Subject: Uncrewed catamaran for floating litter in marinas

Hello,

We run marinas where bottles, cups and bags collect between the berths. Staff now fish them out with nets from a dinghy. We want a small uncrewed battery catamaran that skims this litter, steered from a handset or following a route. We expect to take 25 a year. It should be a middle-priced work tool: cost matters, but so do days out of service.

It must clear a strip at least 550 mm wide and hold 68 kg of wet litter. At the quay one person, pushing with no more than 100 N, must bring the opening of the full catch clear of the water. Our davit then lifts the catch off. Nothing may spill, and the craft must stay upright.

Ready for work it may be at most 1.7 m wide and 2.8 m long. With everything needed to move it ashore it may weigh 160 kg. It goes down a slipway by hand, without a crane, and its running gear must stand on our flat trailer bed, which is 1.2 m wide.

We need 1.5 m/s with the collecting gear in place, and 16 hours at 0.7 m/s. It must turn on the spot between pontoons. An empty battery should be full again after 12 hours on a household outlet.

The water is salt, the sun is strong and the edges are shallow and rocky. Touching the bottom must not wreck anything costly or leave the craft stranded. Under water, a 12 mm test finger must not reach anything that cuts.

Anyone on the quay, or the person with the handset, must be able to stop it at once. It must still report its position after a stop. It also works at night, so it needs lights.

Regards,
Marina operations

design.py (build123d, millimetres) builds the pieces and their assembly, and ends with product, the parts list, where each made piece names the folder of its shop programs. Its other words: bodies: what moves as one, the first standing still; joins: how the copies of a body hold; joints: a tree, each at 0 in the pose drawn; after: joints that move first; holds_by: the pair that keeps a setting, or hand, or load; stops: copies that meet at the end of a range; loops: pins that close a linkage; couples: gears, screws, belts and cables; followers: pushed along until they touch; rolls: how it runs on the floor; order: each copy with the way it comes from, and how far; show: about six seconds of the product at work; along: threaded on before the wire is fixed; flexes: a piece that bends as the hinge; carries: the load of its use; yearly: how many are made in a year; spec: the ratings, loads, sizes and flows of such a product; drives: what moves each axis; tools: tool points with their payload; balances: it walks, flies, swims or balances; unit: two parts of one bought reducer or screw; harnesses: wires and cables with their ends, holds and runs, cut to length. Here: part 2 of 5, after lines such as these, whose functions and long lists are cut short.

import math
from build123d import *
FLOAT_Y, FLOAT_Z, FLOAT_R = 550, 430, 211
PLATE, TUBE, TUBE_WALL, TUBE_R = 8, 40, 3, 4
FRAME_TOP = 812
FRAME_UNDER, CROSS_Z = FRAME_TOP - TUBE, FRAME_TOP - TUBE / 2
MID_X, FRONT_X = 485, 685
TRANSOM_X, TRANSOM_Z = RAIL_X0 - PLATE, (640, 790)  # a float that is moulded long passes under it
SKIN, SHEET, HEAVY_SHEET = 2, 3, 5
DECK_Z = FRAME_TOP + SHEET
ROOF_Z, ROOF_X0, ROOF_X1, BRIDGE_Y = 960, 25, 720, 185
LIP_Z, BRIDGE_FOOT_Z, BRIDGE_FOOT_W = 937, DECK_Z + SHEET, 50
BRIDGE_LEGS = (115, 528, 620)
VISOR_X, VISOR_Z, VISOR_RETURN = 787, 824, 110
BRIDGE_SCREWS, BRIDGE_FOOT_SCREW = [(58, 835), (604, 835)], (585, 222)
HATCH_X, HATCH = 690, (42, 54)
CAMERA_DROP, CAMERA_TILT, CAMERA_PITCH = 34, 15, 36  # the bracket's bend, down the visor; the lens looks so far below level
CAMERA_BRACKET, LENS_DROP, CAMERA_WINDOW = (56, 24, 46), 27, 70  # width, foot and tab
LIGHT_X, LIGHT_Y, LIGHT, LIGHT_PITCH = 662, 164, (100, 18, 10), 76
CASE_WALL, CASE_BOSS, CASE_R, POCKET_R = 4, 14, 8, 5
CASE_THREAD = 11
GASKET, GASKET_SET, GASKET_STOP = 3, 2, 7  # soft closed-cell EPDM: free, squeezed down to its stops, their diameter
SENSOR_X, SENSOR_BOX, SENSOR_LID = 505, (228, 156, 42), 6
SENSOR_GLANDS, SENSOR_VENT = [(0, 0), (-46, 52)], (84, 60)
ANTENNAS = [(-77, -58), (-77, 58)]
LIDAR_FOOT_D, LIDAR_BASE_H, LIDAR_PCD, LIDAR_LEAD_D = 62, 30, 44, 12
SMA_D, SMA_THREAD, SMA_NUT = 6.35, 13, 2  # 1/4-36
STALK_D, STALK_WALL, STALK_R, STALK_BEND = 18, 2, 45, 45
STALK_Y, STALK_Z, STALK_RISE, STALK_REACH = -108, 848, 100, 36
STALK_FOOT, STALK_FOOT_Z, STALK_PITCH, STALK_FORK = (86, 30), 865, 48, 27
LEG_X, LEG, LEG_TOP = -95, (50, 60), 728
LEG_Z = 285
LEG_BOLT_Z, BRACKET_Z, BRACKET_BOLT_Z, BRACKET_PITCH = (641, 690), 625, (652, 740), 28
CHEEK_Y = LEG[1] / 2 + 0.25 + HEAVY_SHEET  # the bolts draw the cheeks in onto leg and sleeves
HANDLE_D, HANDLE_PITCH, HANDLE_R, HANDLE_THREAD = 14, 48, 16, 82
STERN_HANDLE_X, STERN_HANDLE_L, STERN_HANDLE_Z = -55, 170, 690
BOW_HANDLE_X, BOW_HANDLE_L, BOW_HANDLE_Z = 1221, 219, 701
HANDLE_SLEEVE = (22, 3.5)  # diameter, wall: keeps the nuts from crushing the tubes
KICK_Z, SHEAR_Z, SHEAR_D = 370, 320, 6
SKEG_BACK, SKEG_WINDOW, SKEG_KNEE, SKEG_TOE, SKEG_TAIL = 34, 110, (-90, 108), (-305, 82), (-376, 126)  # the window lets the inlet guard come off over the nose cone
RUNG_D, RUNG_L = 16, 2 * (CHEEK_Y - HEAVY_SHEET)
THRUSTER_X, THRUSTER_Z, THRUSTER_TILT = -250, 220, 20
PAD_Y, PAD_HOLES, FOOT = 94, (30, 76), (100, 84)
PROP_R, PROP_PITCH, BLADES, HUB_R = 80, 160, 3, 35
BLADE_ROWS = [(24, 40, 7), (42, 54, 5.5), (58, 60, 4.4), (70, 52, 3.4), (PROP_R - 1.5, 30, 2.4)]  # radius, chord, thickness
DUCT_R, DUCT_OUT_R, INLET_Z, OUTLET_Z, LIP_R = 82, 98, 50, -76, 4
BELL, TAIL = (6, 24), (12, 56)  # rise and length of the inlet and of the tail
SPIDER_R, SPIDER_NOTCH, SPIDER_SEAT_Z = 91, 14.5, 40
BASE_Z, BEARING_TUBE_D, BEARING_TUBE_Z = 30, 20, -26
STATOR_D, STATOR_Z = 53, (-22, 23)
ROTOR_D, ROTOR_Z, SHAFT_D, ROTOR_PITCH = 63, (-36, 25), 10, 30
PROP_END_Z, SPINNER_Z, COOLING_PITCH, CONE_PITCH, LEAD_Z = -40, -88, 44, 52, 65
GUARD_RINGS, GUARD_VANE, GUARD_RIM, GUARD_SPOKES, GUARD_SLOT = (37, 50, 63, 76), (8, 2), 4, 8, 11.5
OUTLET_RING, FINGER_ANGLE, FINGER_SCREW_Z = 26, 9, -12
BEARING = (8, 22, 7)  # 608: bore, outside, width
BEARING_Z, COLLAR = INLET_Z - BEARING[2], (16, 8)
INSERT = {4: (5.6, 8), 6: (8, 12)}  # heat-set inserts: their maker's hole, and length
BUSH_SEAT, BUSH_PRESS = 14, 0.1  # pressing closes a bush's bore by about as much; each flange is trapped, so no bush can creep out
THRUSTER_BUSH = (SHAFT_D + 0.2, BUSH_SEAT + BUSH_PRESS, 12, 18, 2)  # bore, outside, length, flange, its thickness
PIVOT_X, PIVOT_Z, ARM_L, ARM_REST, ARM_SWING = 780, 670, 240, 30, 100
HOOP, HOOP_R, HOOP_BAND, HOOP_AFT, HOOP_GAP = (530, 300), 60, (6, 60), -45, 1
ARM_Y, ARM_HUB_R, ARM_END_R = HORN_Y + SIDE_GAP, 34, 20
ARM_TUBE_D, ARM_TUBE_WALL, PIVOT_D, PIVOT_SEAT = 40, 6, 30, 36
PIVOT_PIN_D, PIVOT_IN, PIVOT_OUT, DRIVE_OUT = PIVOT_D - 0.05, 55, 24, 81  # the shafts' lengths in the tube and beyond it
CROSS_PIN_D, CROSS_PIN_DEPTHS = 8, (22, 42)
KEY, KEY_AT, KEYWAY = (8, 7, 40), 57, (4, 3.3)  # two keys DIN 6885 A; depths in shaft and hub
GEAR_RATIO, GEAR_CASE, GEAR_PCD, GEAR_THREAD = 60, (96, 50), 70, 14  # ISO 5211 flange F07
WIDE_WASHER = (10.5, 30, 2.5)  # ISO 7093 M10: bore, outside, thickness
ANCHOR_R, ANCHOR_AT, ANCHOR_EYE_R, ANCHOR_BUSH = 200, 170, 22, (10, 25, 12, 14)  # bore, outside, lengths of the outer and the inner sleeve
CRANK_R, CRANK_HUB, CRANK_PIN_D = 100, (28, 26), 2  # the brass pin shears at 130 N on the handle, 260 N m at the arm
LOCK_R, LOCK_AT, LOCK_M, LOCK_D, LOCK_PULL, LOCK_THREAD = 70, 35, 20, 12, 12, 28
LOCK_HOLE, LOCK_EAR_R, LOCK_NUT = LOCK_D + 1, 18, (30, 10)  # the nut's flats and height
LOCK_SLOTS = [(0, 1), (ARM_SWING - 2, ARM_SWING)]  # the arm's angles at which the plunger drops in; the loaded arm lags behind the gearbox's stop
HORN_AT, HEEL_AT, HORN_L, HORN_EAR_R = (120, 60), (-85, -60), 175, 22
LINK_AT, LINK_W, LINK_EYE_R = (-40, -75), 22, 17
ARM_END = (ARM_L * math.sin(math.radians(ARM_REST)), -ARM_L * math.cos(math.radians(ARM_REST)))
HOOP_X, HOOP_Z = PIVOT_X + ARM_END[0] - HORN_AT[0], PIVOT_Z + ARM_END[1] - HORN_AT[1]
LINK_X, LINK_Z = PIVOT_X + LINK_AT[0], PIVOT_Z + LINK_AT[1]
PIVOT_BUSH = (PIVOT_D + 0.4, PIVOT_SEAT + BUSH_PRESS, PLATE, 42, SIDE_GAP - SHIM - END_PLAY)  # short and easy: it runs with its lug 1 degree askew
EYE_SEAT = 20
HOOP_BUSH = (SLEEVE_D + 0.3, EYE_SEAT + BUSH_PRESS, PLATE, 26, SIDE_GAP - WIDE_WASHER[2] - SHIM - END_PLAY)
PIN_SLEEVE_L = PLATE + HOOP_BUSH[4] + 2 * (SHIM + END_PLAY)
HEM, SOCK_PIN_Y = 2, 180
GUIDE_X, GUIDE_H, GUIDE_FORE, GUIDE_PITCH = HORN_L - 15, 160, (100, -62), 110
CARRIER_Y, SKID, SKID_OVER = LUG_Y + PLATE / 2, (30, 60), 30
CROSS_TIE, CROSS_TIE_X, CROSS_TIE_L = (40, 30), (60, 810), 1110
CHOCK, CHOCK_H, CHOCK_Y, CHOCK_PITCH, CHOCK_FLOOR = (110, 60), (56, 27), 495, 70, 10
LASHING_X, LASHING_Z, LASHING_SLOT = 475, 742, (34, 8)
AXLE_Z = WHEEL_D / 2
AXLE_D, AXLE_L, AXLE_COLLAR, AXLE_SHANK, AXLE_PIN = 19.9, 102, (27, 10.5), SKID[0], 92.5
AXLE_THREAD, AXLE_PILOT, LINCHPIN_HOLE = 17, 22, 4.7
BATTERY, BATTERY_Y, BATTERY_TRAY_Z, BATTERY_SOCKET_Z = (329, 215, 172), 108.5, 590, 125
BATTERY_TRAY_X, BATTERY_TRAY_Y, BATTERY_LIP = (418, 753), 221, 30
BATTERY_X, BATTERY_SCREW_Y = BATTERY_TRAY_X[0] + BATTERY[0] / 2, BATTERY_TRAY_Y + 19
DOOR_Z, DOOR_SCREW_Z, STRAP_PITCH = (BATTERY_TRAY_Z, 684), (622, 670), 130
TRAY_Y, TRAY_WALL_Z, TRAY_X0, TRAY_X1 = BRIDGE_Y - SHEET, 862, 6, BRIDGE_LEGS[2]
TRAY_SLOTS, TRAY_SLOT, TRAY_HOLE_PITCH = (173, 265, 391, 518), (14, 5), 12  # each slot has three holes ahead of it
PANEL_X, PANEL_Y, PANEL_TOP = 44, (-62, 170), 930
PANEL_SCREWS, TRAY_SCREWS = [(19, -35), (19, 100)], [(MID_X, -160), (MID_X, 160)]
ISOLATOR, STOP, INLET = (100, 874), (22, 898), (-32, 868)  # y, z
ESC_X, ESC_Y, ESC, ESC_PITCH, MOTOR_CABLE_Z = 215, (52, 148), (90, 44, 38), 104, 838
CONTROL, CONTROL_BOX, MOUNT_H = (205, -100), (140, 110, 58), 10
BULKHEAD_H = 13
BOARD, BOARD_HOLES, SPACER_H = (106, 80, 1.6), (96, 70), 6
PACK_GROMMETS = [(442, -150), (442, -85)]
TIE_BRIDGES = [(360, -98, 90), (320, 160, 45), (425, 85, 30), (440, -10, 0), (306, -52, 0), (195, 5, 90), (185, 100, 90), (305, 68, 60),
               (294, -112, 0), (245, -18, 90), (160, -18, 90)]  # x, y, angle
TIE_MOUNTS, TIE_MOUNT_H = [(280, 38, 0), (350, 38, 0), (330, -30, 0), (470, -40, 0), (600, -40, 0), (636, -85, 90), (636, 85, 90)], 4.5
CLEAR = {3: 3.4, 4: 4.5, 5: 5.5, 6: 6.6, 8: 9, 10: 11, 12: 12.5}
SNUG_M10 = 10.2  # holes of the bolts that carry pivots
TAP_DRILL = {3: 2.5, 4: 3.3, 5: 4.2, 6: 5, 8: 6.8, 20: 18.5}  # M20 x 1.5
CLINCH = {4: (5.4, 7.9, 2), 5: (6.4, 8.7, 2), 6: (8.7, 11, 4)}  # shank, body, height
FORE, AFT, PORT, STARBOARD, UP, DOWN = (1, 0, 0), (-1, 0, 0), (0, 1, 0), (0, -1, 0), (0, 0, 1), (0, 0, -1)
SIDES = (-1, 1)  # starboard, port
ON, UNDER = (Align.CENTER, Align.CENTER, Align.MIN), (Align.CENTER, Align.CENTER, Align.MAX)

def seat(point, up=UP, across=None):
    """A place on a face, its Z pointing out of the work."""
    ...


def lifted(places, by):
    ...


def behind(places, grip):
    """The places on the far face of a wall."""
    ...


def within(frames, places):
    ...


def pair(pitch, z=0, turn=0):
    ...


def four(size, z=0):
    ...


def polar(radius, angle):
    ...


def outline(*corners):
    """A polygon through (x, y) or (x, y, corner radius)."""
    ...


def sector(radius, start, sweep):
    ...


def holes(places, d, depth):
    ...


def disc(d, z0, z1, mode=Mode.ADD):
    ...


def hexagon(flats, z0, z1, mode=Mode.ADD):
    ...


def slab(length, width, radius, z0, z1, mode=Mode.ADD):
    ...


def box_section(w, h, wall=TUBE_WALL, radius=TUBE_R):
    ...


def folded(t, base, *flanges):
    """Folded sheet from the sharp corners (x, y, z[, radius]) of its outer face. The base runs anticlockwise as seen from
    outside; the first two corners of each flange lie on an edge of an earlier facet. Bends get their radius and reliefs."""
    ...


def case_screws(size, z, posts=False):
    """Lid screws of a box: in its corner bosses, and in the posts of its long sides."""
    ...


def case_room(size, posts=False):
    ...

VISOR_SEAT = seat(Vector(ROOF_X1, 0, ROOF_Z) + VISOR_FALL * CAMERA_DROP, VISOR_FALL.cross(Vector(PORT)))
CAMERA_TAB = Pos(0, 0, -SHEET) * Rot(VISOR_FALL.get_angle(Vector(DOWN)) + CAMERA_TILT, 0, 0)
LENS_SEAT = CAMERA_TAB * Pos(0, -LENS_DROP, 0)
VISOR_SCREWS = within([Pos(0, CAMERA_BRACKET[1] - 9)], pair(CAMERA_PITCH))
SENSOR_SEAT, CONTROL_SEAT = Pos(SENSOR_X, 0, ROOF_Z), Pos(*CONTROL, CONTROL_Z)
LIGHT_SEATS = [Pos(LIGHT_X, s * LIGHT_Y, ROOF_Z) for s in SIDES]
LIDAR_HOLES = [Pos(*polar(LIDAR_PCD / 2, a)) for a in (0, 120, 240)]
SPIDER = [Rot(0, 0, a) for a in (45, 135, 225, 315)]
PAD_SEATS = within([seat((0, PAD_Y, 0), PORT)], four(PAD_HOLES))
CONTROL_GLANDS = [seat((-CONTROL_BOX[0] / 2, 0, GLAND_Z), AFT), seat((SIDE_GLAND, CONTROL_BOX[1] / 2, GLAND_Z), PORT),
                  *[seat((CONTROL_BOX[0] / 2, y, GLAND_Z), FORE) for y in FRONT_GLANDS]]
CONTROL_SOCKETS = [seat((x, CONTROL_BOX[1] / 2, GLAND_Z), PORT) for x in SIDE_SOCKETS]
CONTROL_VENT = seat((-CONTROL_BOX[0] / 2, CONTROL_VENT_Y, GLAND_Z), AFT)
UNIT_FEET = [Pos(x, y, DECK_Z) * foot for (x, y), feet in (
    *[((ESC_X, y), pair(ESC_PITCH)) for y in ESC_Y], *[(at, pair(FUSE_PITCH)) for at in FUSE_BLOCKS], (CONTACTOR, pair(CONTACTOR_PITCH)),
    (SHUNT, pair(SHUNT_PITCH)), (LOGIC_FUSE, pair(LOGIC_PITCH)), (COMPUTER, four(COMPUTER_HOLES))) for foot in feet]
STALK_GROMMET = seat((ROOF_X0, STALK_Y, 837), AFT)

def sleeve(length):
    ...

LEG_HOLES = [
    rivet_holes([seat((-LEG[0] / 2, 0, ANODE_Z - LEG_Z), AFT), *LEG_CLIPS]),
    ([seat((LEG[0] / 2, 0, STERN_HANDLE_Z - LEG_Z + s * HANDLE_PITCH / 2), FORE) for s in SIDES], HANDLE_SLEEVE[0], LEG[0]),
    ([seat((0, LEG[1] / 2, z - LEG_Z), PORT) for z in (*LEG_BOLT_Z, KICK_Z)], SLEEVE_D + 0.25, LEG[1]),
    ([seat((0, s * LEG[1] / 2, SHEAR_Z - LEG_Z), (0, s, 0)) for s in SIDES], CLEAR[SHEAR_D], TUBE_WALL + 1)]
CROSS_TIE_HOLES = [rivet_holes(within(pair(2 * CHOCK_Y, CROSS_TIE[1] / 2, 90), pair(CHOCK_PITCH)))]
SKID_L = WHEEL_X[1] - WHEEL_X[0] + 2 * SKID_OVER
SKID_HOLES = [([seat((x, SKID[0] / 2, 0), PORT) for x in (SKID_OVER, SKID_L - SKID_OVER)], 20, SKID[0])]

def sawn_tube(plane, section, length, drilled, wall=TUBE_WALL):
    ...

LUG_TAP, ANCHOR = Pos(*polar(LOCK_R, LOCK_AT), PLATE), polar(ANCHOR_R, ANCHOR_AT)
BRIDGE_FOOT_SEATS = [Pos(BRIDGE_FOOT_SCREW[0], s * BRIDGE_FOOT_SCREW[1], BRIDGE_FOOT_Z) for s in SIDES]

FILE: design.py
def make_bridge():
    aft, mid, fore = BRIDGE_LEGS
    side = [(ROOF_X0, ROOF_Z, 0), (ROOF_X1 - 6, ROOF_Z, 0), (ROOF_X1 - 6, LIP_Z, 4), (fore, LIP_Z, 8), (fore, BRIDGE_FOOT_Z, 0), (mid, BRIDGE_FOOT_Z, 0),
            (mid, LIP_Z, 14), (aft, LIP_Z, 14), (aft, BRIDGE_FOOT_Z, 0), (ROOF_X0, BRIDGE_FOOT_Z, 0)]
    visor_y, return_x, toe_y = BRIDGE_Y - 8, VISOR_X - VISOR_RETURN, BRIDGE_Y + BRIDGE_FOOT_W
    sheet = folded(
        SHEET,
        [(ROOF_X0, -BRIDGE_Y, ROOF_Z), (ROOF_X1, -BRIDGE_Y, ROOF_Z), (ROOF_X1, BRIDGE_Y, ROOF_Z), (ROOF_X0, BRIDGE_Y, ROOF_Z)],
        [(ROOF_X1, -visor_y, ROOF_Z), (ROOF_X1, visor_y, ROOF_Z), (VISOR_X, visor_y, VISOR_Z), (VISOR_X, -visor_y, VISOR_Z)],
        [(VISOR_X, -visor_y, VISOR_Z), (VISOR_X, visor_y, VISOR_Z), (return_x, visor_y, VISOR_Z, 4), (return_x, -visor_y, VISOR_Z, 4)],
        *[[(x, s * BRIDGE_Y, z, r) for x, z, r in side] for s in SIDES],
        *[[(x, s * y, BRIDGE_FOOT_Z, r) for x, y, r in ((x0, BRIDGE_Y, 0), (x1, BRIDGE_Y, 0), (x1, toe_y, 6), (x0, toe_y, 6))]
          for s in SIDES for x0, x1 in ((ROOF_X0 + 6, aft), (mid, fore))])
    with BuildPart() as part:
        add(sheet)
        with BuildSketch(Plane.XY.offset(ROOF_Z)):
            with Locations((HATCH_X, 0)):
                RectangleRounded(*HATCH, 4)
        extrude(amount=-SHEET, mode=Mode.SUBTRACT)
        holes([seat((x, s * BRIDGE_Y, z), (0, s, 0)) for x, z in BRIDGE_SCREWS for s in SIDES], CLEAR[6] + 0.4, SHEET)
        holes(BRIDGE_FOOT_SEATS, CLEAR[6] + 0.9, SHEET)
        holes(within([SENSOR_SEAT], case_screws(SENSOR_BOX, 0)), CLEAR[4], SHEET)
        holes([SENSOR_SEAT * Pos(*at) for at in SENSOR_GLANDS + [SENSOR_VENT]], CLEAR[12], SHEET)
        holes(within(LIGHT_SEATS, pair(LIGHT_PITCH)), CLEAR[3], SHEET)
        holes(LIGHT_SEATS, 13, SHEET)
        holes(within([VISOR_SEAT], VISOR_SCREWS), CLEAR[4], SHEET)
        with BuildSketch(Plane(VISOR_SEAT * Pos(0, -5 - CAMERA_WINDOW / 2))):
            RectangleRounded(CAMERA_WINDOW, CAMERA_WINDOW, 8)
        extrude(amount=-SHEET, mode=Mode.SUBTRACT)
    return part.part


def make_camera_bracket():
    """Hangs inside the visor, and aims the camera down at the water ahead"""
    width, foot, tab = CAMERA_BRACKET
    bend = [(s * width / 2, 0, -SHEET) for s in SIDES]
    sheet = folded(
        SKIN,
        [*bend, (width / 2, foot, -SHEET, 4), (-width / 2, foot, -SHEET, 4)],
        [*bend, *[(*(CAMERA_TAB * Pos(-s * width / 2, -tab)).position, 4) for s in SIDES]])
    with BuildPart() as part:
        add(sheet)
        holes(lifted(VISOR_SCREWS, -SHEET), CLINCH[4][0], SKIN)
        holes(within([LENS_SEAT], pair(CAMERA_PITCH)), CLEAR[3], SKIN)
        holes([LENS_SEAT], 21, SKIN)
    return part.part


def make_equipment_tray():
    z, step_y, wall_top = FRAME_TOP, PANEL_Y[0] - 4, STALK_FOOT_Z + STALK_FOOT[1] / 2
    y0, y1 = 8 - TRAY_Y, step_y - 8
    sheet = folded(
        SHEET,
        [(ROOF_X0, -TRAY_Y, z), (ROOF_X0, step_y + 12, z), (ROOF_X0, TRAY_Y, z), (TRAY_X1, TRAY_Y, z), (TRAY_X1, -TRAY_Y, z)],
        [(ROOF_X0, y0, z), (ROOF_X0, y1, z), (ROOF_X0, y1, wall_top, 5), (ROOF_X0, y0, wall_top, 5)],
        *[[(ROOF_X0 + 8, s * TRAY_Y, z), (TRAY_X1, s * TRAY_Y, z), (TRAY_X1, s * TRAY_Y, TRAY_WALL_Z, 4), (ROOF_X0 + 8, s * TRAY_Y, TRAY_WALL_Z, 4)] for s in SIDES])
    tongue = Plane.XY.offset(z) * outline((ROOF_X0, PANEL_Y[0]), (TRAY_X0, PANEL_Y[0], 4), (TRAY_X0, PANEL_Y[1] - 8, 4), (ROOF_X0, PANEL_Y[1] - 8))
    with BuildPart() as part:
        add(sheet)
        extrude(tongue, SHEET)
        with BuildSketch(Plane.XZ):
            with Locations(*[(x, BRIDGE_SCREWS[0][1]) for x in TRAY_SLOTS]):
                SlotOverall(*TRAY_SLOT, rotation=90)
                with Locations(*[(k * TRAY_HOLE_PITCH, 0) for k in (1, 2, 3)]):
                    Circle(TRAY_SLOT[1] / 2)
        extrude(amount=TRAY_Y, both=True, mode=Mode.SUBTRACT)
        with BuildSketch(Plane.XY.offset(z)):
            with Locations(*within([Pos(x, y) * Rot(0, 0, angle) for x, y, angle in TIE_BRIDGES], pair(12))):
                SlotOverall(10, 4, rotation=90)
        extrude(amount=SHEET, mode=Mode.SUBTRACT)
        holes([seat((x, s * TRAY_Y, h), (0, s, 0)) for x, h in BRIDGE_SCREWS for s in SIDES], CLINCH[6][0], SHEET)
        holes(STALK_SCREWS, CLINCH[5][0], SHEET)
        holes([STALK_GROMMET], 22, SHEET)
        holes([Pos(x, y, DECK_Z) for x, y in PANEL_SCREWS + TRAY_SCREWS], CLEAR[6] + 0.4, SHEET)
        holes(UNIT_FEET, CLINCH[4][0], SHEET)
        holes(within([Pos(*CONTROL, DECK_Z)], case_screws(CONTROL_BOX, 0)), CLEAR[4], SHEET)
        holes([Pos(*at, DECK_Z) for at in PACK_GROMMETS], 22, SHEET)
    return part.part


def make_switch_panel():
    """Its two gussets stand on the tray, and take a blow on the stop button."""
    (y0, y1), z = PANEL_Y, DECK_Z
    gusset = [(0, z + 12, 0), (0, PANEL_TOP, 0), (16, PANEL_TOP, 6), (34, z + 12, 6), (34, z, 3), (14, z, 3), (14, z + 12, 3)]
    sheet = folded(
        SKIN,
        [(TRAY_X0, y0, z, 4), (TRAY_X0, y1, z, 4), (PANEL_X, y1, z), (PANEL_X, y0, z)],
        [(PANEL_X, y0, z), (PANEL_X, y1, z), (PANEL_X, y1, PANEL_TOP), (PANEL_X, y0, PANEL_TOP)],
        *[[(PANEL_X + x, y, h, r) for x, h, r in gusset] for y in PANEL_Y])
    with BuildPart() as part:
        add(sheet)
        holes([seat((PANEL_X, *ISOLATOR), FORE)], 36.5, SKIN)
        holes([seat((PANEL_X, *at), FORE) for at in (STOP, INLET)], 22.3, SKIN)  # IEC 60947-5-1 hole of 22 mm
        holes([seat((PANEL_X, y, MOTOR_CABLE_Z), FORE) for y in ESC_Y], 20.5, SKIN)  # M20 x 1.5 glands
        holes([Pos(x, y, z + SKIN) for x, y in PANEL_SCREWS], CLEAR[6] + 0.4, SKIN)
    return part.part


TRAY_HANGER_SEATS = [seat((x, s * BATTERY_SCREW_Y, FRAME_UNDER - SHEET), DOWN) for x in (MID_X, FRONT_X) for s in SIDES]
DOOR_SEATS = [seat((BATTERY_TRAY_X[0] - SHEET, s * BATTERY_SCREW_Y, z), AFT) for s in SIDES for z in DOOR_SCREW_Z]


def make_battery_tray():
    """Hangs from two crossmembers; the packs slide in from aft, against its lip."""
    (x0, x1), y, z, top = BATTERY_TRAY_X, BATTERY_TRAY_Y, BATTERY_TRAY_Z, FRAME_UNDER - SHEET
    rim, hang0, hang1 = y + BATTERY_LIP, MID_X - 30, FRONT_X + 30
    sheet = folded(
        SHEET,
        [(x0, -y, z), (x0, y, z), (x1, y, z), (x1, -y, z)],
        *[[(x0, s * y, z), (x1 - 8, s * y, z), (x1 - 8, s * y, top, 5), (x0, s * y, top, 5)] for s in SIDES],
        [(x1, 8 - y, z), (x1, y - 8, z), (x1, y - 8, z + BATTERY_LIP, 5), (x1, 8 - y, z + BATTERY_LIP, 5)],
        *[[(hang0, s * y, top), (hang1, s * y, top), (hang1, s * rim, top, 6), (hang0, s * rim, top, 6)] for s in SIDES],
        *[[(x0, s * y, z + 18), (x0, s * y, DOOR_Z[1]), (x0, s * rim, DOOR_Z[1], 6), (x0, s * rim, z + 18, 6)] for s in SIDES])
    with BuildPart() as part:
        add(sheet)
        holes(TRAY_HANGER_SEATS, CLEAR[6] + 0.9, SHEET)
        holes(DOOR_SEATS, CLINCH[6][0], SHEET)
    return part.part


def make_battery_door():
    with BuildPart() as part:
        with BuildSketch(Plane.YZ.offset(BATTERY_TRAY_X[0] - 2 * SHEET)):
            with Locations((0, sum(DOOR_Z) / 2)):
                RectangleRounded(2 * (BATTERY_TRAY_Y + BATTERY_LIP), DOOR_Z[1] - DOOR_Z[0], 10)
        extrude(amount=SHEET)
        holes(lifted(DOOR_SEATS, SHEET), CLEAR[6] + 0.9, SHEET)
    return part.part


# ---------------------------------------------------------------- boxes, board and stalk

def case_body(size, posts=False):
    """A stock enclosure with M4 threads in both ends of its bosses; its draft is left off"""
    room = Plane.XY.offset(CASE_WALL) * case_room(size, posts)
    slab(size[0], size[1], CASE_R, 0, size[2])
    extrude(room, size[2], mode=Mode.SUBTRACT)
    screws = case_screws(size, size[2], posts) + behind(case_screws(size, 0), 0)
    holes(screws, 4, CASE_THREAD)


def make_sensor_box():
    with BuildPart() as part:
        case_body(SENSOR_BOX, posts=True)
        holes([seat((*at, 0), DOWN) for at in SENSOR_GLANDS + [SENSOR_VENT]], 12, CASE_WALL)  # M12 x 1.5
    return part.part


def make_control_box():
    with BuildPart() as part:
        case_body(CONTROL_BOX)
        holes([*CONTROL_GLANDS, *CONTROL_SOCKETS, CONTROL_VENT], 12, CASE_WALL)  # M12 x 1.5
        holes(four(BOARD_HOLES, CASE_WALL), 3, CASE_WALL)
    return part.part


def gasket(size, posts=False):
    room = case_room(size, posts)
    with BuildPart() as part:
        slab(size[0], size[1], CASE_R, 0, GASKET)
        extrude(room, GASKET, mode=Mode.SUBTRACT)
        holes(case_screws(size, GASKET, posts), GASKET_STOP, GASKET)
    return part.part


def make_sensor_gasket():
    return gasket(SENSOR_BOX, posts=True)


def make_control_gasket():
    return gasket(CONTROL_BOX)


def make_lidar_gasket():
    """Closes the lid's holes under the lidar."""
    with BuildPart() as part:
        disc(LIDAR_FOOT_D, 0, GASKET)
        with Locations((0, 0, GASKET)):
            Box(LIDAR_LEAD_D + 4, LIDAR_LEAD_D + 4, GASKET, align=UNDER, mode=Mode.SUBTRACT)
        fillet(part.edges().filter_by(Axis.Z).filter_by(lambda e: e.center().length < LIDAR_PCD / 2), 4)
        holes(lifted(LIDAR_HOLES, GASKET), GASKET_STOP, GASKET)
    return part.part


def case_lid(size, thickness, posts=False):
    """The collars round its screw holes set the gasket's squeeze."""
    slab(*size[:2], CASE_R, 0, thickness)
    with Locations(*case_screws(size, 0, posts)):
        Cylinder(GASKET_STOP / 2, GASKET_SET, align=UNDER)
    holes(case_screws(size, thickness, posts), CLEAR[4], thickness + GASKET_SET)


def make_sensor_lid():
    with BuildPart() as part:
        case_lid(SENSOR_BOX, SENSOR_LID, posts=True)
        fillet(part.faces().sort_by(Axis.Z)[-1].outer_wire().edges(), 2)
        holes(lifted(LIDAR_HOLES, SENSOR_LID), CLEAR[3], SENSOR_LID)
        holes([Pos(*at, SENSOR_LID) for at in ANTENNAS], 6.5, SENSOR_LID)  # SMA bulkheads
        holes([Pos(0, 0, SENSOR_LID)], LIDAR_LEAD_D, SENSOR_LID)
    return part.part


def make_control_lid():
    with BuildPart() as part:
        case_lid(CONTROL_BOX, SHEET)
    return part.part


def make_control_board():
    with BuildPart() as part:
        Box(*BOARD, align=ON)
        holes(four(BOARD_HOLES, BOARD[2]), 3.2, BOARD[2])
    return part.part


def stalk_path():
    with BuildLine(Plane.XZ) as path:
        rise = Line((0, 0), (0, STALK_RISE))
        knee = JernArc(rise @ 1, (0, 1), STALK_R, -STALK_BEND)
        PolarLine(knee @ 1, STALK_REACH, 90 - STALK_BEND)
    return path.wire()


def make_stalk():
    path = stalk_path()
    with BuildPart() as part:
        with BuildSketch():
            Circle(STALK_D / 2)
            Circle(STALK_D / 2 - STALK_WALL, mode=Mode.SUBTRACT)
        sweep(path=path)
    return part.part


STALK_SCREWS = within([seat((ROOF_X0, STALK_Y, STALK_FOOT_Z), AFT)], pair(STALK_PITCH))


def make_stalk_foot():
    """Straddles the grommet and stands on the stern crossmember, so that it backs the tray's wall."""
    x, z, top, half, fork = ROOF_X0, FRAME_TOP, STALK_FOOT_Z + STALK_FOOT[1] / 2, STALK_FOOT[0] / 2, STALK_FORK / 2
    side = [(fork, top - STALK_FOOT[1], 10), (fork, z, 0), (half, z, 0), (half, top, 8)]
    sheet = folded(
        SHEET,
        [(x, STALK_Y + s * y, h, r) for s in SIDES for y, h, r in side[::s]],
        *[[(u, STALK_Y + s * y, z, r) for u, y, r in ((x, fork, 0), (x, half, 0), (TRAY_X0, half, 4), (TRAY_X0, fork, 4))] for s in SIDES])
    with BuildPart() as part:
        add(sheet)
        holes(lifted(STALK_SCREWS, SHEET), CLEAR[5] + 0.5, SHEET)
    return part.part


# ---------------------------------------------------------------- legs and handles

def make_leg():
    return sawn_tube(Plane.XY, LEG, LEG_TOP - LEG_Z, LEG_HOLES)


def make_leg_sleeve():
    return sleeve(LEG[1])


def make_kick_sleeve():
    """Longer than the leg is wide, so that the bolt clamps the skegs to it and they still swing."""
    return sleeve(RUNG_L)


def make_leg_foot():
    with BuildPart() as part:
        slab(*FOOT, 10, 0, PLATE)
        holes(four(PAD_HOLES[::-1], PLATE), CLEAR[6], PLATE)
    return part.part


def by_thruster(ahead, above, radius=0):
    """A corner in the side view, so far along a thruster's axis and above it."""
    x, z, _ = (Pos(THRUSTER_X, THRUSTER_Z) * Rot(0, 0, THRUSTER_TILT) * Pos(ahead, above)).position
    return x, z, radius


SKEG_HOLES = [([Pos(LEG_X, KICK_Z, HEAVY_SHEET)], SNUG_M10, HEAVY_SHEET), ([Pos(LEG_X, SHEAR_Z, HEAVY_SHEET)], CLEAR[SHEAR_D], HEAVY_SHEET)]


def make_skeg():
    """Stands on the foot and reaches round the thruster; its raked edge meets a rock ahead first, and its tail, behind the outlet guard, one astern"""
    foot, front = PAD_Y + PLATE, LEG_X + LEG[0] / 2
    heel, (tail_x, tail_z) = OUTLET_Z - GUARD_VANE[0] - 6, SKEG_TAIL
    shape = outline(by_thruster(5 - FOOT[0] / 2, foot), by_thruster(SKEG_WINDOW, foot, 6), by_thruster(SKEG_WINDOW, -foot, 6), by_thruster(-38, -foot, 5),
                    by_thruster(heel, 10 - foot, 6), by_thruster(heel, -45, 4), (tail_x, tail_z + 24, 8), (tail_x, tail_z, 8),
                    (*SKEG_TOE, 6), (*SKEG_KNEE, 30), (front + 12, FLOAT_Z - FLOAT_R, 40), (front, KICK_Z + 28, 20),
                    by_thruster(SKEG_WINDOW + 20, foot + SKEG_BACK, 40), by_thruster(5 - FOOT[0] / 2, foot + SKEG_BACK / 2, 10))
    with BuildPart() as part:
        extrude(shape, HEAVY_SHEET)
        for row in SKEG_HOLES:
            holes(*row)
    return part.part


def make_skeg_rung():
    with BuildPart() as part:
        Cylinder(RUNG_D / 2, RUNG_L)
    return part.part


BRACKET_HOLES = (within([seat((0, 0, z - BRACKET_Z), FORE) for z in BRACKET_BOLT_Z], pair(BRACKET_PITCH)), CLEAR[8], HEAVY_SHEET)


def make_leg_bracket():
    """A U whose back lies on the transom, at X = 0; heights count from its lower edge."""
    y, reach, height = CHEEK_Y, LEG_X - TRANSOM_X - 17, 130
    sheet = folded(
        HEAVY_SHEET,
        [(0, -y, 0), (0, y, 0), (0, y, height), (0, -y, height)],
        *[[(0, s * y, 0), (0, s * y, height), (-28, s * y, height - 3, 4), (-38, s * y, 100, 6), (reach, s * y, 100, 21), (reach, s * y, 0, 12)] for s in SIDES])
    with BuildPart() as part:
        add(sheet)
        holes(*BRACKET_HOLES)
        holes([seat((LEG_X - TRANSOM_X, y, z - BRACKET_Z), PORT) for z in LEG_BOLT_Z], CLEAR[10], 2 * y)
    return part.part


def make_handle_sleeve():
    d, wall = HANDLE_SLEEVE
    with BuildPart() as part:
        disc(d, -LEG[0], 0)
        holes([Pos()], d - 2 * wall, LEG[0])
    return part.part


def handle(length):
    """A U of rod along X, threaded M14 at both ends."""
    z = HANDLE_PITCH / 2
    with BuildPart() as part:
        with BuildLine():
            FilletPolyline((0, 0, -z), (length, 0, -z), (length, 0, z), (0, 0, z), radius=HANDLE_R)
        with BuildSketch(Plane((0, 0, -z), z_dir=FORE)):
            Circle(HANDLE_D / 2)
        sweep()
    return part.part


def make_stern_handle():
    return handle(STERN_HANDLE_L)


def make_bow_handle():
    return handle(BOW_HANDLE_L)


# ---------------------------------------------------------------- thrusters

GUARD_SEATS = within(SPIDER, [Pos(SPIDER_R, 0, SPIDER_SEAT_Z)])
FINGER_SEATS = within(SPIDER, [seat((DUCT_OUT_R, 0, FINGER_SCREW_Z), FORE)])
DUCT_HOLES = [(GUARD_SEATS, INSERT[4][0], 13), (FINGER_SEATS, INSERT[4][0], 11), (PAD_SEATS, INSERT[6][0], 18)]


def make_duct():
    """A nozzle with notches for the motor's arms, and a flat for the leg's foot."""
    with BuildPart() as part:
        with BuildSketch(Plane.XZ):
            with BuildLine():
                bore = Polyline((DUCT_OUT_R - TAIL[0], OUTLET_Z), (DUCT_R, OUTLET_Z), (DUCT_R, INLET_Z - BELL[1]))
                bell = TangentArc(bore @ 1, (DUCT_R + BELL[0], INLET_Z), tangent=(0, 1))
                lip = Line(bell @ 1, (DUCT_OUT_R - LIP_R, INLET_Z))
                rim = JernArc(lip @ 1, (1, 0), LIP_R, -90)
                back = Line(rim @ 1, (DUCT_OUT_R, OUTLET_Z + TAIL[1]))
                TangentArc(back @ 1, bore @ 0, tangent=(0, -1))
            make_face()
        revolve(axis=Axis.Z)
        split(bisect_by=Plane.XZ.offset(-PAD_Y))
        with Locations(*GUARD_SEATS):
            Box(30, SPIDER_NOTCH, 20, align=ON, mode=Mode.SUBTRACT)
        for row in DUCT_HOLES:
            holes(*row)
    return part.part


def make_thruster_base():
    """Hub, bearing tube and four streamlined arms."""
    with BuildPart() as part:
        disc(2 * HUB_R, BASE_Z, INLET_Z)
        disc(ROTOR_D - 2, BASE_Z - 4, BASE_Z)  # reaches into the propeller's hub as a labyrinth
        disc(BEARING_TUBE_D + 4, STATOR_Z[1], BASE_Z)
        disc(BEARING_TUBE_D - 0.3, BEARING_TUBE_Z, BASE_Z)
        chamfer(part.edges().sort_by(Axis.Z)[0], 0.5)
        with BuildSketch(*[Plane(arm * seat((HUB_R - 2, 0, INLET_Z - 8.5), FORE)) for arm in SPIDER]):
            Ellipse(4, 8)
        extrude(amount=DUCT_R - HUB_R)
        with Locations(*within(SPIDER, [Pos(SPIDER_R - 4, 0, SPIDER_SEAT_Z)])):
            Box(21, SPIDER_NOTCH - 0.5, INLET_Z - SPIDER_SEAT_Z + 0.5, align=ON)
        holes([Pos(0, 0, INLET_Z)], BUSH_SEAT, INLET_Z - BEARING_TUBE_Z)
        holes([Pos(0, 0, INLET_Z)], *BEARING[1:])
        holes(within(SPIDER, [Pos(SPIDER_R, 0, INLET_Z + 1)]), CLEAR[4], 12)
        holes(pair(CONE_PITCH, INLET_Z, 90), INSERT[4][0], 11)
        with BuildSketch(Plane.XY.offset(STATOR_Z[1])):
            SlotCenterPoint((30, 0), (41, 0), 12)  # way of the motor's lead, which also clocks the stator
        extrude(amount=INLET_Z, mode=Mode.SUBTRACT)
    return part.part


def make_nose_cone():
    """Covers the collar, and holds the ball bearing's outer ring against the thrust."""
    with BuildPart() as part:
        with BuildSketch(Plane.XZ):
            with BuildLine():
                Polyline((0, 52), (0, 42), (17, 24), (17, 14), (9.5, 6), (9.5, 0), (HUB_R, 0), (HUB_R, 8))
                Spline((HUB_R, 8), (24, 37), (0, 52), tangents=((0, 1), (-1, 0)))
            make_face()
        revolve(axis=Axis.Z)
        holes(pair(CONE_PITCH, 60, 90), CLEAR[4], 60)
        holes(pair(CONE_PITCH, 60, 90), 9, 52)
        with Locations((26, 0, 0)):
            Box(26, 12, LEAD_Z - INLET_Z + 6, align=ON, mode=Mode.SUBTRACT)
    return part.part


def propeller_blade():
    with BuildPart() as blade:
        for radius, chord, thickness in BLADE_ROWS:
            with BuildSketch(Plane((radius, 0, -4), x_dir=(0, math.tau * radius, PROP_PITCH), z_dir=FORE)):
                with BuildLine():
                    for s in SIDES:
                        ThreePointArc((-chord / 2, s * 0.6), (0, s * thickness / 2), (chord / 2, s * 0.6))
                        Line((s * chord / 2, -0.6), (s * chord / 2, 0.6))
                make_face()
        loft()
    return blade.part


def make_starboard_propeller():
    """Right-handed; its cup slips over the rotor."""
    blade = propeller_blade()
    with BuildPart() as part:
        with BuildSketch(Plane.XZ):
            with BuildLine():
                hub = Polyline((8, SPINNER_Z), (0, SPINNER_Z), (0, BASE_Z - 1), (HUB_R, BASE_Z - 1), (HUB_R, ROTOR_Z[0]))
                TangentArc(hub @ 1, hub @ 0, tangent=(0, -1))
            make_face()
        revolve(axis=Axis.Z)
        with PolarLocations(0, BLADES, start_angle=60):
            add(blade)
        disc(ROTOR_D + 0.5, ROTOR_Z[0], BASE_Z, Mode.SUBTRACT)
        holes(pair(ROTOR_PITCH, ROTOR_Z[0]), CLEAR[4], 5)
        holes(pair(ROTOR_PITCH, PROP_END_Z), 9, 60)
        holes(pair(COOLING_PITCH, ROTOR_Z[0], 90), 8, 60)  # cooling water leaves here
    return part.part


def make_port_propeller():
    return mirror(make_starboard_propeller(), Plane.XZ)


def grille(rings, reach):
    """Thin, deep vanes with round edges, 11 apart: they keep litter and fingers out, and leave four fifths open."""
    depth, thickness = GUARD_VANE
    with BuildPart() as spoke:
        with BuildSketch(Plane.YZ.offset(rings[0])):
            with Locations((0, depth / 2)):
                SlotOverall(depth - 0.6, thickness + 0.5, rotation=90)
        extrude(amount=reach - rings[0])
    with BuildPart() as part:
        with BuildSketch(Plane.XZ):
            with Locations(*[(radius, depth / 2) for radius in rings]):
                SlotOverall(depth, thickness, rotation=90)
        revolve(axis=Axis.Z)
        with PolarLocations(0, GUARD_SPOKES, start_angle=180 / GUARD_SPOKES):
            add(spoke.part)
    return part.part


def make_thruster_guard():
    """A slot between two bars passes the motor's lead as the guard goes on or off."""
    vanes = grille(GUARD_RINGS, SPIDER_R + 2)
    with BuildPart() as part:
        disc(2 * DUCT_OUT_R, 0, GUARD_RIM)
        disc(2 * (DUCT_R + BELL[0]), 0, GUARD_RIM, Mode.SUBTRACT)
        add(vanes)
        with Locations(*within(SPIDER, [Pos(SPIDER_R, 0, 0)])):
            Cylinder(6, GUARD_RIM, align=ON)
        with BuildSketch(Plane.YZ.offset(HUB_R + 0.5)):
            with Locations((0, GUARD_VANE[0] / 2 + 0.25)):
                RectangleRounded(GUARD_SLOT + 6, GUARD_VANE[0] + 0.5, 1)
        extrude(amount=SPIDER_R + 4 - HUB_R)
        Box(DUCT_OUT_R + 1, GUARD_SLOT, 4 * GUARD_VANE[0], align=(Align.MIN, Align.CENTER, Align.CENTER), mode=Mode.SUBTRACT)
        holes(within(SPIDER, [Pos(SPIDER_R, 0, GUARD_RIM)]), CLEAR[4], GUARD_RIM)
    return part.part


def make_outlet_guard():
    """Closes the duct's tail, which is the intake when the craft backs or pivots; four fingers lie along the duct."""
    vanes, end_z, tail_r = grille((OUTLET_RING, *GUARD_RINGS), DUCT_R + 2), OUTLET_Z - GUARD_VANE[0], DUCT_OUT_R - TAIL[0]
    knee_z, tip_z, back_r = OUTLET_Z + TAIL[1], FINGER_SCREW_Z + 8, DUCT_OUT_R + GUARD_RIM
    with BuildPart() as finger:
        with BuildSketch(Plane.XZ):
            with BuildLine():
                tip = Polyline((DUCT_OUT_R, knee_z), (DUCT_OUT_R, tip_z), (back_r, tip_z - 3), (back_r, knee_z))
                root = Polyline((tail_r, OUTLET_Z), (DUCT_R, OUTLET_Z), (DUCT_R, end_z), (tail_r, end_z), (tail_r + GUARD_RIM, OUTLET_Z))
                for side in (0, 1):
                    TangentArc(tip @ side, root @ side, tangent=(0, -1))
            make_face()
        revolve(axis=Axis.Z, revolution_arc=FINGER_ANGLE)
    with BuildPart() as part:
        disc(2 * tail_r, end_z, OUTLET_Z)
        disc(2 * DUCT_R, end_z, OUTLET_Z, Mode.SUBTRACT)
        with Locations((0, 0, end_z)):
            add(vanes)
        with Locations(*within(SPIDER, [Rot(0, 0, -FINGER_ANGLE / 2)])):
            add(finger.part)
        holes(lifted(FINGER_SEATS, GUARD_RIM), CLEAR[4], GUARD_RIM + 1)
    return part.part


def flanged_bush(bore, outside, length, flange_d, flange_t):
    """The flange stands on Z = 0, the body goes down."""
    with BuildPart() as part:
        disc(outside, -length, 0)
        chamfer(part.edges().sort_by(Axis.Z)[0], 0.5)
        disc(flange_d, 0, flange_t)
        disc(bore, -length, flange_t, Mode.SUBTRACT)
    return part.part


def make_thruster_bush():
    return flanged_bush(*THRUSTER_BUSH)


# ---------------------------------------------------------------- bag arm, hoop and guides

def make_pivot_bush():
    return flanged_bush(*PIVOT_BUSH)


def make_hoop_bush():
    return flanged_bush(*HOOP_BUSH)


def make_pin_sleeve():
    return sleeve(PIN_SLEEVE_L)


CROSS_PINS = [seat((ARM_TUBE_D / 2, 0, -depth), FORE) for depth in CROSS_PIN_DEPTHS]
SHAFT_HOLES = (lifted(CROSS_PINS, (PIVOT_D - ARM_TUBE_D) / 2), CROSS_PIN_D, PIVOT_D)
KEY_SEATS = [seat((s * (PIVOT_D / 2 - KEYWAY[0]), 0, KEY_AT), (s, 0, 0), UP) for s in SIDES]


def stub_shaft(length):
    """Pinned in the arm's tube, whose end lies at Z = 0."""
    with BuildPart() as part:
        disc(PIVOT_PIN_D, -PIVOT_IN, length)
        chamfer(part.edges().filter_by(GeomType.CIRCLE), 1)
        holes(*SHAFT_HOLES)
    return part.part


def make_pivot_pin():
    return stub_shaft(PIVOT_OUT)


def make_drive_shaft():
    shaft = stub_shaft(DRIVE_OUT)
    with BuildPart() as part:
        add(shaft)
        with BuildSketch(*map(Plane, KEY_SEATS)):
            SlotOverall(KEY[2], KEY[0])
        extrude(amount=KEY[1], mode=Mode.SUBTRACT)
    return part.part


ARM_TUBE_SEATS = ([seat((0, 0, s * (ARM_Y + PLATE)), (0, 0, s)) for s in SIDES], PIVOT_D, PIVOT_IN + 3)
ARM_TUBE_HOLES = (within(ARM_TUBE_SEATS[0], CROSS_PINS), CROSS_PIN_D, ARM_TUBE_D)

def make_arm_tube():
    with BuildPart() as part:
        disc(ARM_TUBE_D, -ARM_Y - PLATE, ARM_Y + PLATE)
        disc(ARM_TUBE_D - 2 * ARM_TUBE_WALL, -ARM_Y - PLATE, ARM_Y + PLATE, Mode.SUBTRACT)
        holes(*ARM_TUBE_SEATS)
        with Locations(*behind(ARM_TUBE_SEATS[0], ARM_TUBE_SEATS[2])):
            Cone(PIVOT_D / 2, 0, 0.3 * PIVOT_D, align=ON, mode=Mode.SUBTRACT)  # the drill's point
        holes(*ARM_TUBE_HOLES)
    return part.part


GEAR_BOLTS, SUNK_HEAD = [Pos(*polar(GEAR_PCD / 2, a)) for a in (45, 135, 225, 315)], 18  # ISO 10642 M8
TORQUE_ARM_EYE = Pos(*ANCHOR, PLATE)


def make_torque_arm():
    """Lies on the gearbox's flange; the shaft passes through it."""
    with BuildPart() as part:
        with BuildSketch():
            Circle(GEAR_CASE[0] / 2 + 2)
            Polygon((0, -ARM_HUB_R), (ANCHOR_R, 4 - ANCHOR_EYE_R), (ANCHOR_R, ANCHOR_EYE_R - 4), (0, ARM_HUB_R), align=None, rotation=ANCHOR_AT)
            with Locations(ANCHOR):
                Circle(ANCHOR_EYE_R)
        extrude(amount=PLATE)
        holes([Pos(0, 0, PLATE)], PIVOT_D + 2 * KEYWAY[1] + 1.4, PLATE)
        holes([TORQUE_ARM_EYE], ANCHOR_BUSH[1], PLATE)
        with Locations(*lifted(GEAR_BOLTS, PLATE)):
            CounterSinkHole(CLEAR[8] / 2, SUNK_HEAD / 2, counter_sink_angle=90)
    return part.part


def make_arm_plate():
    """A quadrant with two lock slots, and the arm down to the hoop's horn. It stays 20 clear of the link, so that no finger is caught."""
    quadrant = sector(LOCK_R, LOCK_AT - ARM_SWING, ARM_SWING)
    with BuildPart() as part:
        with BuildSketch():
            add(quadrant)
            offset(amount=LOCK_EAR_R)
            Circle(ARM_HUB_R)
            Polygon((-ARM_HUB_R, 0), (-ARM_END_R, -ARM_L), (ARM_END_R, -ARM_L), (ARM_HUB_R, 0), align=None, rotation=ARM_REST)
            with Locations(ARM_END):
                Circle(ARM_END_R)
            for angles in LOCK_SLOTS:
                start, stop = (Vector(polar(LOCK_R, LOCK_AT - angle)) for angle in angles)
                SlotCenterPoint((start + stop) / 2, stop, LOCK_HOLE, mode=Mode.SUBTRACT)
        extrude(amount=PLATE)
        holes([Pos(0, 0, PLATE)], ARM_TUBE_D + 0.2, PLATE)
        holes([Pos(*ARM_END, PLATE)], EYE_SEAT, PLATE)
    return part.part


LINK_END = (HOOP_X + HEEL_AT[0] - LINK_X, HOOP_Z + HEEL_AT[1] - LINK_Z)
LINK_EYES = [Pos(0, 0, PLATE), Pos(*LINK_END, PLATE)]


def make_link():
    with BuildPart() as part:
        with BuildSketch():
            SlotCenterPoint(Vector(LINK_END) / 2, LINK_END, LINK_W)
            with Locations((0, 0), LINK_END):
                Circle(LINK_EYE_R)
        extrude(amount=PLATE)
        holes(LINK_EYES, EYE_SEAT, PLATE)
    return part.part


HORN_HOLES = ([Pos(*HORN_AT, PLATE), Pos(*HEEL_AT, PLATE)], SNUG_M10, PLATE)
HORN_TAPS = (within([Pos(GUIDE_X, 0)], pair(GUIDE_PITCH, PLATE, 90)), 6, PLATE)


def make_hoop_horn():
    """A cheek of the mouth, lapped on the hoop's side; it carries the pins of arm and link, and the intake guide."""
    (x, z), ear, top = HEEL_AT, HORN_EAR_R, HORN_AT[1] + HORN_EAR_R
    shape = outline((HOOP_AFT, top, 6), (x - ear, z + ear / 2, ear), (x - ear, z - ear, ear), (HORN_L, -top, 6), (HORN_L, top, 6))
    with BuildPart() as part:
        extrude(shape, PLATE)
        holes(*HORN_HOLES)
        holes(*HORN_TAPS)
    return part.part


SOCK_PINS = [seat((0, k * SOCK_PIN_Y, s * HOOP[1] / 2), (0, 0, s)) for s in SIDES for k in SIDES]
HOOP_TAPS = (SOCK_PINS, 5, HOOP_BAND[0])  # M5 for the turn buttons


def make_hoop():
    """Flat bar bent to a rounded frame."""
    band = Plane.YZ.offset(HOOP_AFT) * box_section(*HOOP, HOOP_BAND[0], HOOP_R)
    with BuildPart() as part:
        extrude(band, HOOP_BAND[1])
        with Locations((0, 0, HOOP[1] / 2)):
            Box(200, HOOP_GAP, 20, mode=Mode.SUBTRACT)  # a butt weld closes this gap
        holes(*HOOP_TAPS)
    return part.part


def make_intake_guide():
    """Lies on a horn's inner face (Z = 0) and leads litter from the float's side into the hoop."""
    y, flat, (x, z) = GUIDE_H / 2, HORN_L - GUIDE_X + 5, GUIDE_FORE
    sheet = folded(
        SKIN,
        [(-flat, -y, SKIN, 6), (flat, -y, SKIN), (flat, y, SKIN), (-flat, y, SKIN, 6)],
        [(flat, -y, SKIN), (flat, y, SKIN), (x, y, z, 12), (x, -y, z, 12)])
    run = Vector(x - flat, 0, z - SKIN)
    with BuildPart() as part:
        add(sheet)
        with BuildSketch(Plane(Vector(flat, 0, SKIN) + run / 2, x_dir=run, z_dir=run.cross(Vector(PORT)))):
            with GridLocations(0, 20, 1, 7):
                SlotOverall(70, 5)
        extrude(amount=-SKIN, mode=Mode.SUBTRACT)
        holes(pair(GUIDE_PITCH, SKIN, 90), CLEAR[6] + 0.4, SKIN)
    return part.part


# ---------------------------------------------------------------- launching trolley

def make_wheel_beam():
    return sawn_tube(Plane.YZ, SKID, SKID_L, SKID_HOLES)


def make_cross_tie():
    return sawn_tube(Plane.XZ.offset(-CROSS_TIE_L / 2), CROSS_TIE, CROSS_TIE_L, CROSS_TIE_HOLES)


AXLE_END = seat((0, 0, -AXLE_SHANK), DOWN)
AXLE_HOLES = [([seat((AXLE_D / 2, 0, AXLE_PIN), FORE)], LINCHPIN_HOLE, AXLE_D)]


def make_axle():
    """The collar bears on the wheel beam at Z = 0; the shank passes both of its walls, and takes the squeeze of the M8 bolt in its end."""
    with BuildPart() as part:
        disc(AXLE_D, -AXLE_SHANK, AXLE_L)
        disc(AXLE_COLLAR[0], 0, AXLE_COLLAR[1])
        ends = part.edges().filter_by(GeomType.CIRCLE).sort_by(Axis.Z)
        chamfer([ends[0], ends[-1]], 1.5)
        holes(*AXLE_HOLES[0])
        holes([AXLE_END], 8, AXLE_THREAD)
        holes([AXLE_END], TAP_DRILL[8], AXLE_PILOT)
    return part.part


# ---------------------------------------------------------------- standard parts

FLATS = {3: 5.5, 4: 7, 5: 8, 6: 10, SMA_D: 8, 8: 13, 10: 16, 14: 21, 20: 24, 22: 27, 36: 44}


def make_button_screw(d, length):
    head, high, key = {3: (5.7, 1.65, 2), 4: (7.6, 2.2, 2.5), 5: (9.5, 2.75, 3), 6: (10.5, 3.3, 4)}[d]
    with BuildPart() as part:
        with BuildSketch(Plane.XZ):
            with BuildLine():
                Polyline((key * 0.65, high), (0, high), (0, -length), (d / 2, -length), (d / 2, 0), (head / 2, 0), (head / 2, high * 0.15))
                RadiusArc((head / 2, high * 0.15), (key * 0.65, high), -head / 2)
            make_face()
        revolve(axis=Axis.Z)
        hexagon(key, high * 0.4, high, Mode.SUBTRACT)
    return part.part


def make_hex_bolt(d, length):
    with BuildPart() as part:
        hexagon(FLATS[d], 0, {6: 4, 8: 5.3, 10: 6.4}[d])
        disc(d, -length, 0)
    return part.part


def make_nut(d, height, collar=0, flats=None):
    with BuildPart() as part:
        hexagon(flats or FLATS[d], 0, height)
        if collar:
            disc(0.9 * FLATS[d], height, height + collar)
        disc(d, 0, height + collar, Mode.SUBTRACT)
    return part.part


def make_ring(bore, outside, z0, z1):
    """A washer, spacer, insert or flush rivet nut; knurls and the bulge of a set nut are left off"""
    with BuildPart() as part:
        disc(outside, z0, z1)
        disc(bore, z0, z1, Mode.SUBTRACT)
    return part.part


def make_clinch_nut(d):
    shank, body, high = CLINCH[d]
    with BuildPart() as part:
        disc(body, 0, high)
        disc(shank, -0.9, 0)
        disc(d, -0.9, high, Mode.SUBTRACT)
    return part.part


def make_sunk_screw(d, length):
    head = 2.24 * d
    with BuildPart() as part:
        Cone(d / 2, head / 2, (head - d) / 2, align=UNDER)
        disc(d, -length, 0)
        hexagon(5, -3.5, 0, Mode.SUBTRACT)
    return part.part


def make_wide_washer():
    return make_ring(*WIDE_WASHER[:2], 0, WIDE_WASHER[2])


def make_anchor_bush():
    """Rubber bonded between two sleeves; the bolt clamps the longer, inner one."""
    bore, outside, outer_l, inner_l = ANCHOR_BUSH
    with BuildPart() as part:
        Cylinder(outside / 2, outer_l)
        Cylinder(bore / 2 + 2, inner_l)
        Cylinder(bore / 2 + 0.05, inner_l, mode=Mode.SUBTRACT)
    return part.part


def make_crank_pin():
    with BuildPart() as part:
        disc(CRANK_PIN_D, -CRANK_HUB[0], 0)
    return part.part


def make_set_screw():
    with BuildPart() as part:
        disc(4, -4, 0)
        hexagon(2, -1.5, 0, Mode.SUBTRACT)
    return part.part


COLLAR_SEAT = seat((-COLLAR[0] / 2, 0, COLLAR[1] / 2), AFT)


def make_shaft_collar():
    with BuildPart() as part:
        disc(COLLAR[0], 0, COLLAR[1])
        disc(BEARING[0], 0, COLLAR[1], Mode.SUBTRACT)
        holes([COLLAR_SEAT], 4, 6)
    return part.part


def make_outer_ring():
    """With its balls and its sunk seals."""
    _, outside, width = BEARING
    with BuildPart() as part:
        disc(outside, 0, width)
        holes([Pos(0, 0, width), seat((0, 0, 0), DOWN)], 19, 0.3)
        disc(12.6, 0, width, Mode.SUBTRACT)
    return part.part


def make_insert(d):
    return make_ring(d, INSERT[d][0], -INSERT[d][1], 0)


def make_spring_pin(d, length):
    """As it sits, sprung into its hole; the slit is left off"""
    return make_ring(0.6 * d, d, -length, 0)


def make_key():
    with BuildPart() as part:
        with BuildSketch():
            SlotOverall(KEY[2], KEY[0])
        extrude(amount=KEY[1])
    return part.part


def make_turn_button():
    """Stays in the hoop; a quarter turn of its head frees the sock's eyelet. It is drawn shut, in one piece"""
    with BuildPart() as part:
        disc(5, -HOOP_BAND[0], 0)
        disc(8, 0, HEM)
        slab(8, 20, 3.5, HEM, HEM + 9)
    return part.part


def make_chock():
    """Its back slopes down outboard, so that the floats centre the craft on the trolley."""
    (length, width), (high, low) = CHOCK, CHOCK_H
    wedge = Plane.XZ * outline((-length / 2, 0), (length / 2, 0), (length / 2, low, 6), (-length / 2, high, 6))
    with BuildPart() as part:
        extrude(wedge, width / 2, both=True)
        holes(pair(CHOCK_PITCH, high), CLEAR[6], high)
        holes(pair(CHOCK_PITCH, high), 16, high - CHOCK_FLOOR)
    return part.part


def make_trolley_strap():
    """Round a wheel beam and through the slot of the lug above it."""
    y, z = SKID[0] / 2, SKID[1] / 2
    half = [(y, AXLE_Z - z, TUBE_R), (y, AXLE_Z + z, 0), (PLATE / 2, LASHING_Z, 0)]
    inner = outline(*half, *[(-u, h, r) for u, h, r in half[::-1]])
    with BuildPart() as part:
        with BuildSketch(Plane.YZ):
            add(inner)
            offset(amount=1.5, kind=Kind.INTERSECTION)
            add(inner, mode=Mode.SUBTRACT)
        extrude(amount=12.5, both=True)
        with Locations((0, 9.5, LASHING_Z - 50)):
            Box(30, 8, 36)
    return part.part


def make_terminal_boot(d, shared=False):
    """Stretches over the stud's end, and covers nut, ring and barrel; the cable leaves along X. One that several cables share is open on that side."""
    with BuildPart() as part:
        disc(2 * d + 4, 0, d + 9)
        fillet(part.edges().sort_by(Axis.Z)[-1], 3)
        if not shared:
            with Locations((9, 0, 0)):
                Box(18, 13, 11, align=ON)
        with Locations((10, 0, 0)):
            Box(20, 30 if shared else 10, 9.5, align=ON, mode=Mode.SUBTRACT)
        disc(2 * d + 1, 0, 5 + 0.8 * d, Mode.SUBTRACT)
        disc(0.95 * d, 0, d + 7, Mode.SUBTRACT)
    return part.part


def make_bulkhead_socket():
    with BuildPart() as part:
        disc(12, -8, 0)
        hexagon(17, 0, 4)
        round_socket(Pos(0, 0, BULKHEAD_H), "M12", BULKHEAD_H)
    return part.part


def make_linchpin(length):
    """The spring clip that keeps it in is left off"""
    with BuildPart() as part:
        disc(4.5, -length, 0)
        disc(6, 0, 7)
    return part.part


def make_vent_plug(length):
    with BuildPart() as part:
        disc(12, -length, 0)
        disc(20, 0, 2)
        hexagon(13, 2, 8)
    return part.part


def make_gland():
    with BuildPart() as part:
        disc(12, -8, 6)
        hexagon(15, 0, 3.5)
        disc(16.7, 5.5, 22)
        chamfer(part.edges().sort_by(Axis.Z)[-1], 2.3)
        disc(5.4, -8, 22, Mode.SUBTRACT)
    return part.part


def make_thruster_gland():
    with BuildPart() as part:
        disc(20, -10, 10)
        hexagon(FLATS[20], 0, 5)
        disc(25, 9, 28)
        chamfer(part.edges().sort_by(Axis.Z)[-1], 4)
        disc(10.4, -10, 28, Mode.SUBTRACT)
    return part.part


def make_tie_mount():
    with BuildPart() as part:
        slab(19, 19, 2, 0, 1.5)
        slab(10, 6, 1, 0, TIE_MOUNT_H)
        with Locations((0, 0, 1.5)):
            Box(5, 8, 1.6, align=ON, mode=Mode.SUBTRACT)
    return part.part


def make_grommet(panel):
    with BuildPart() as part:
        disc(22, -panel, 0)
        disc(25, 0, 2)
        disc(25, -panel - 2, -panel)
        disc(16, -panel - 2, 2, Mode.SUBTRACT)
    return part.part


def make_cable_clip(screw=6):
    """A cushioned P-clip; the cable lies along Y, 16 from the screw."""
    with BuildPart() as part:
        with BuildSketch(Plane.XZ):
            with Locations((-4.5, 0.75)):
                Rectangle(23, 1.5)
            with Locations((-16, 7)):
                Circle(7)
                Circle(5.3, mode=Mode.SUBTRACT)
        extrude(amount=6.5, both=True)
        holes([Pos(0, 0, 1.5)], CLEAR[screw], 1.5)
    return part.part


def make_rubber_mount():
    with BuildPart() as part:
        disc(15, 0, MOUNT_H)
        disc(4, MOUNT_H, MOUNT_H + 8)
        disc(4, 0, 6, Mode.SUBTRACT)
    return part.part


def make_spacer():
    with BuildPart() as part:
        hexagon(FLATS[3], 0, SPACER_H)
        disc(3, -5, 0)
        disc(3, 0.8, SPACER_H, Mode.SUBTRACT)
    return part.part


def make_lock_body():
    with BuildPart() as part:
        disc(LOCK_M, -LOCK_THREAD, 0)
        hexagon(22, 0, 8)
        disc(LOCK_D + 0.1, -LOCK_THREAD, 8, Mode.SUBTRACT)
        disc(LOCK_D + 2.4, -10, LOCK_PULL - 7, Mode.SUBTRACT)
    return part.part
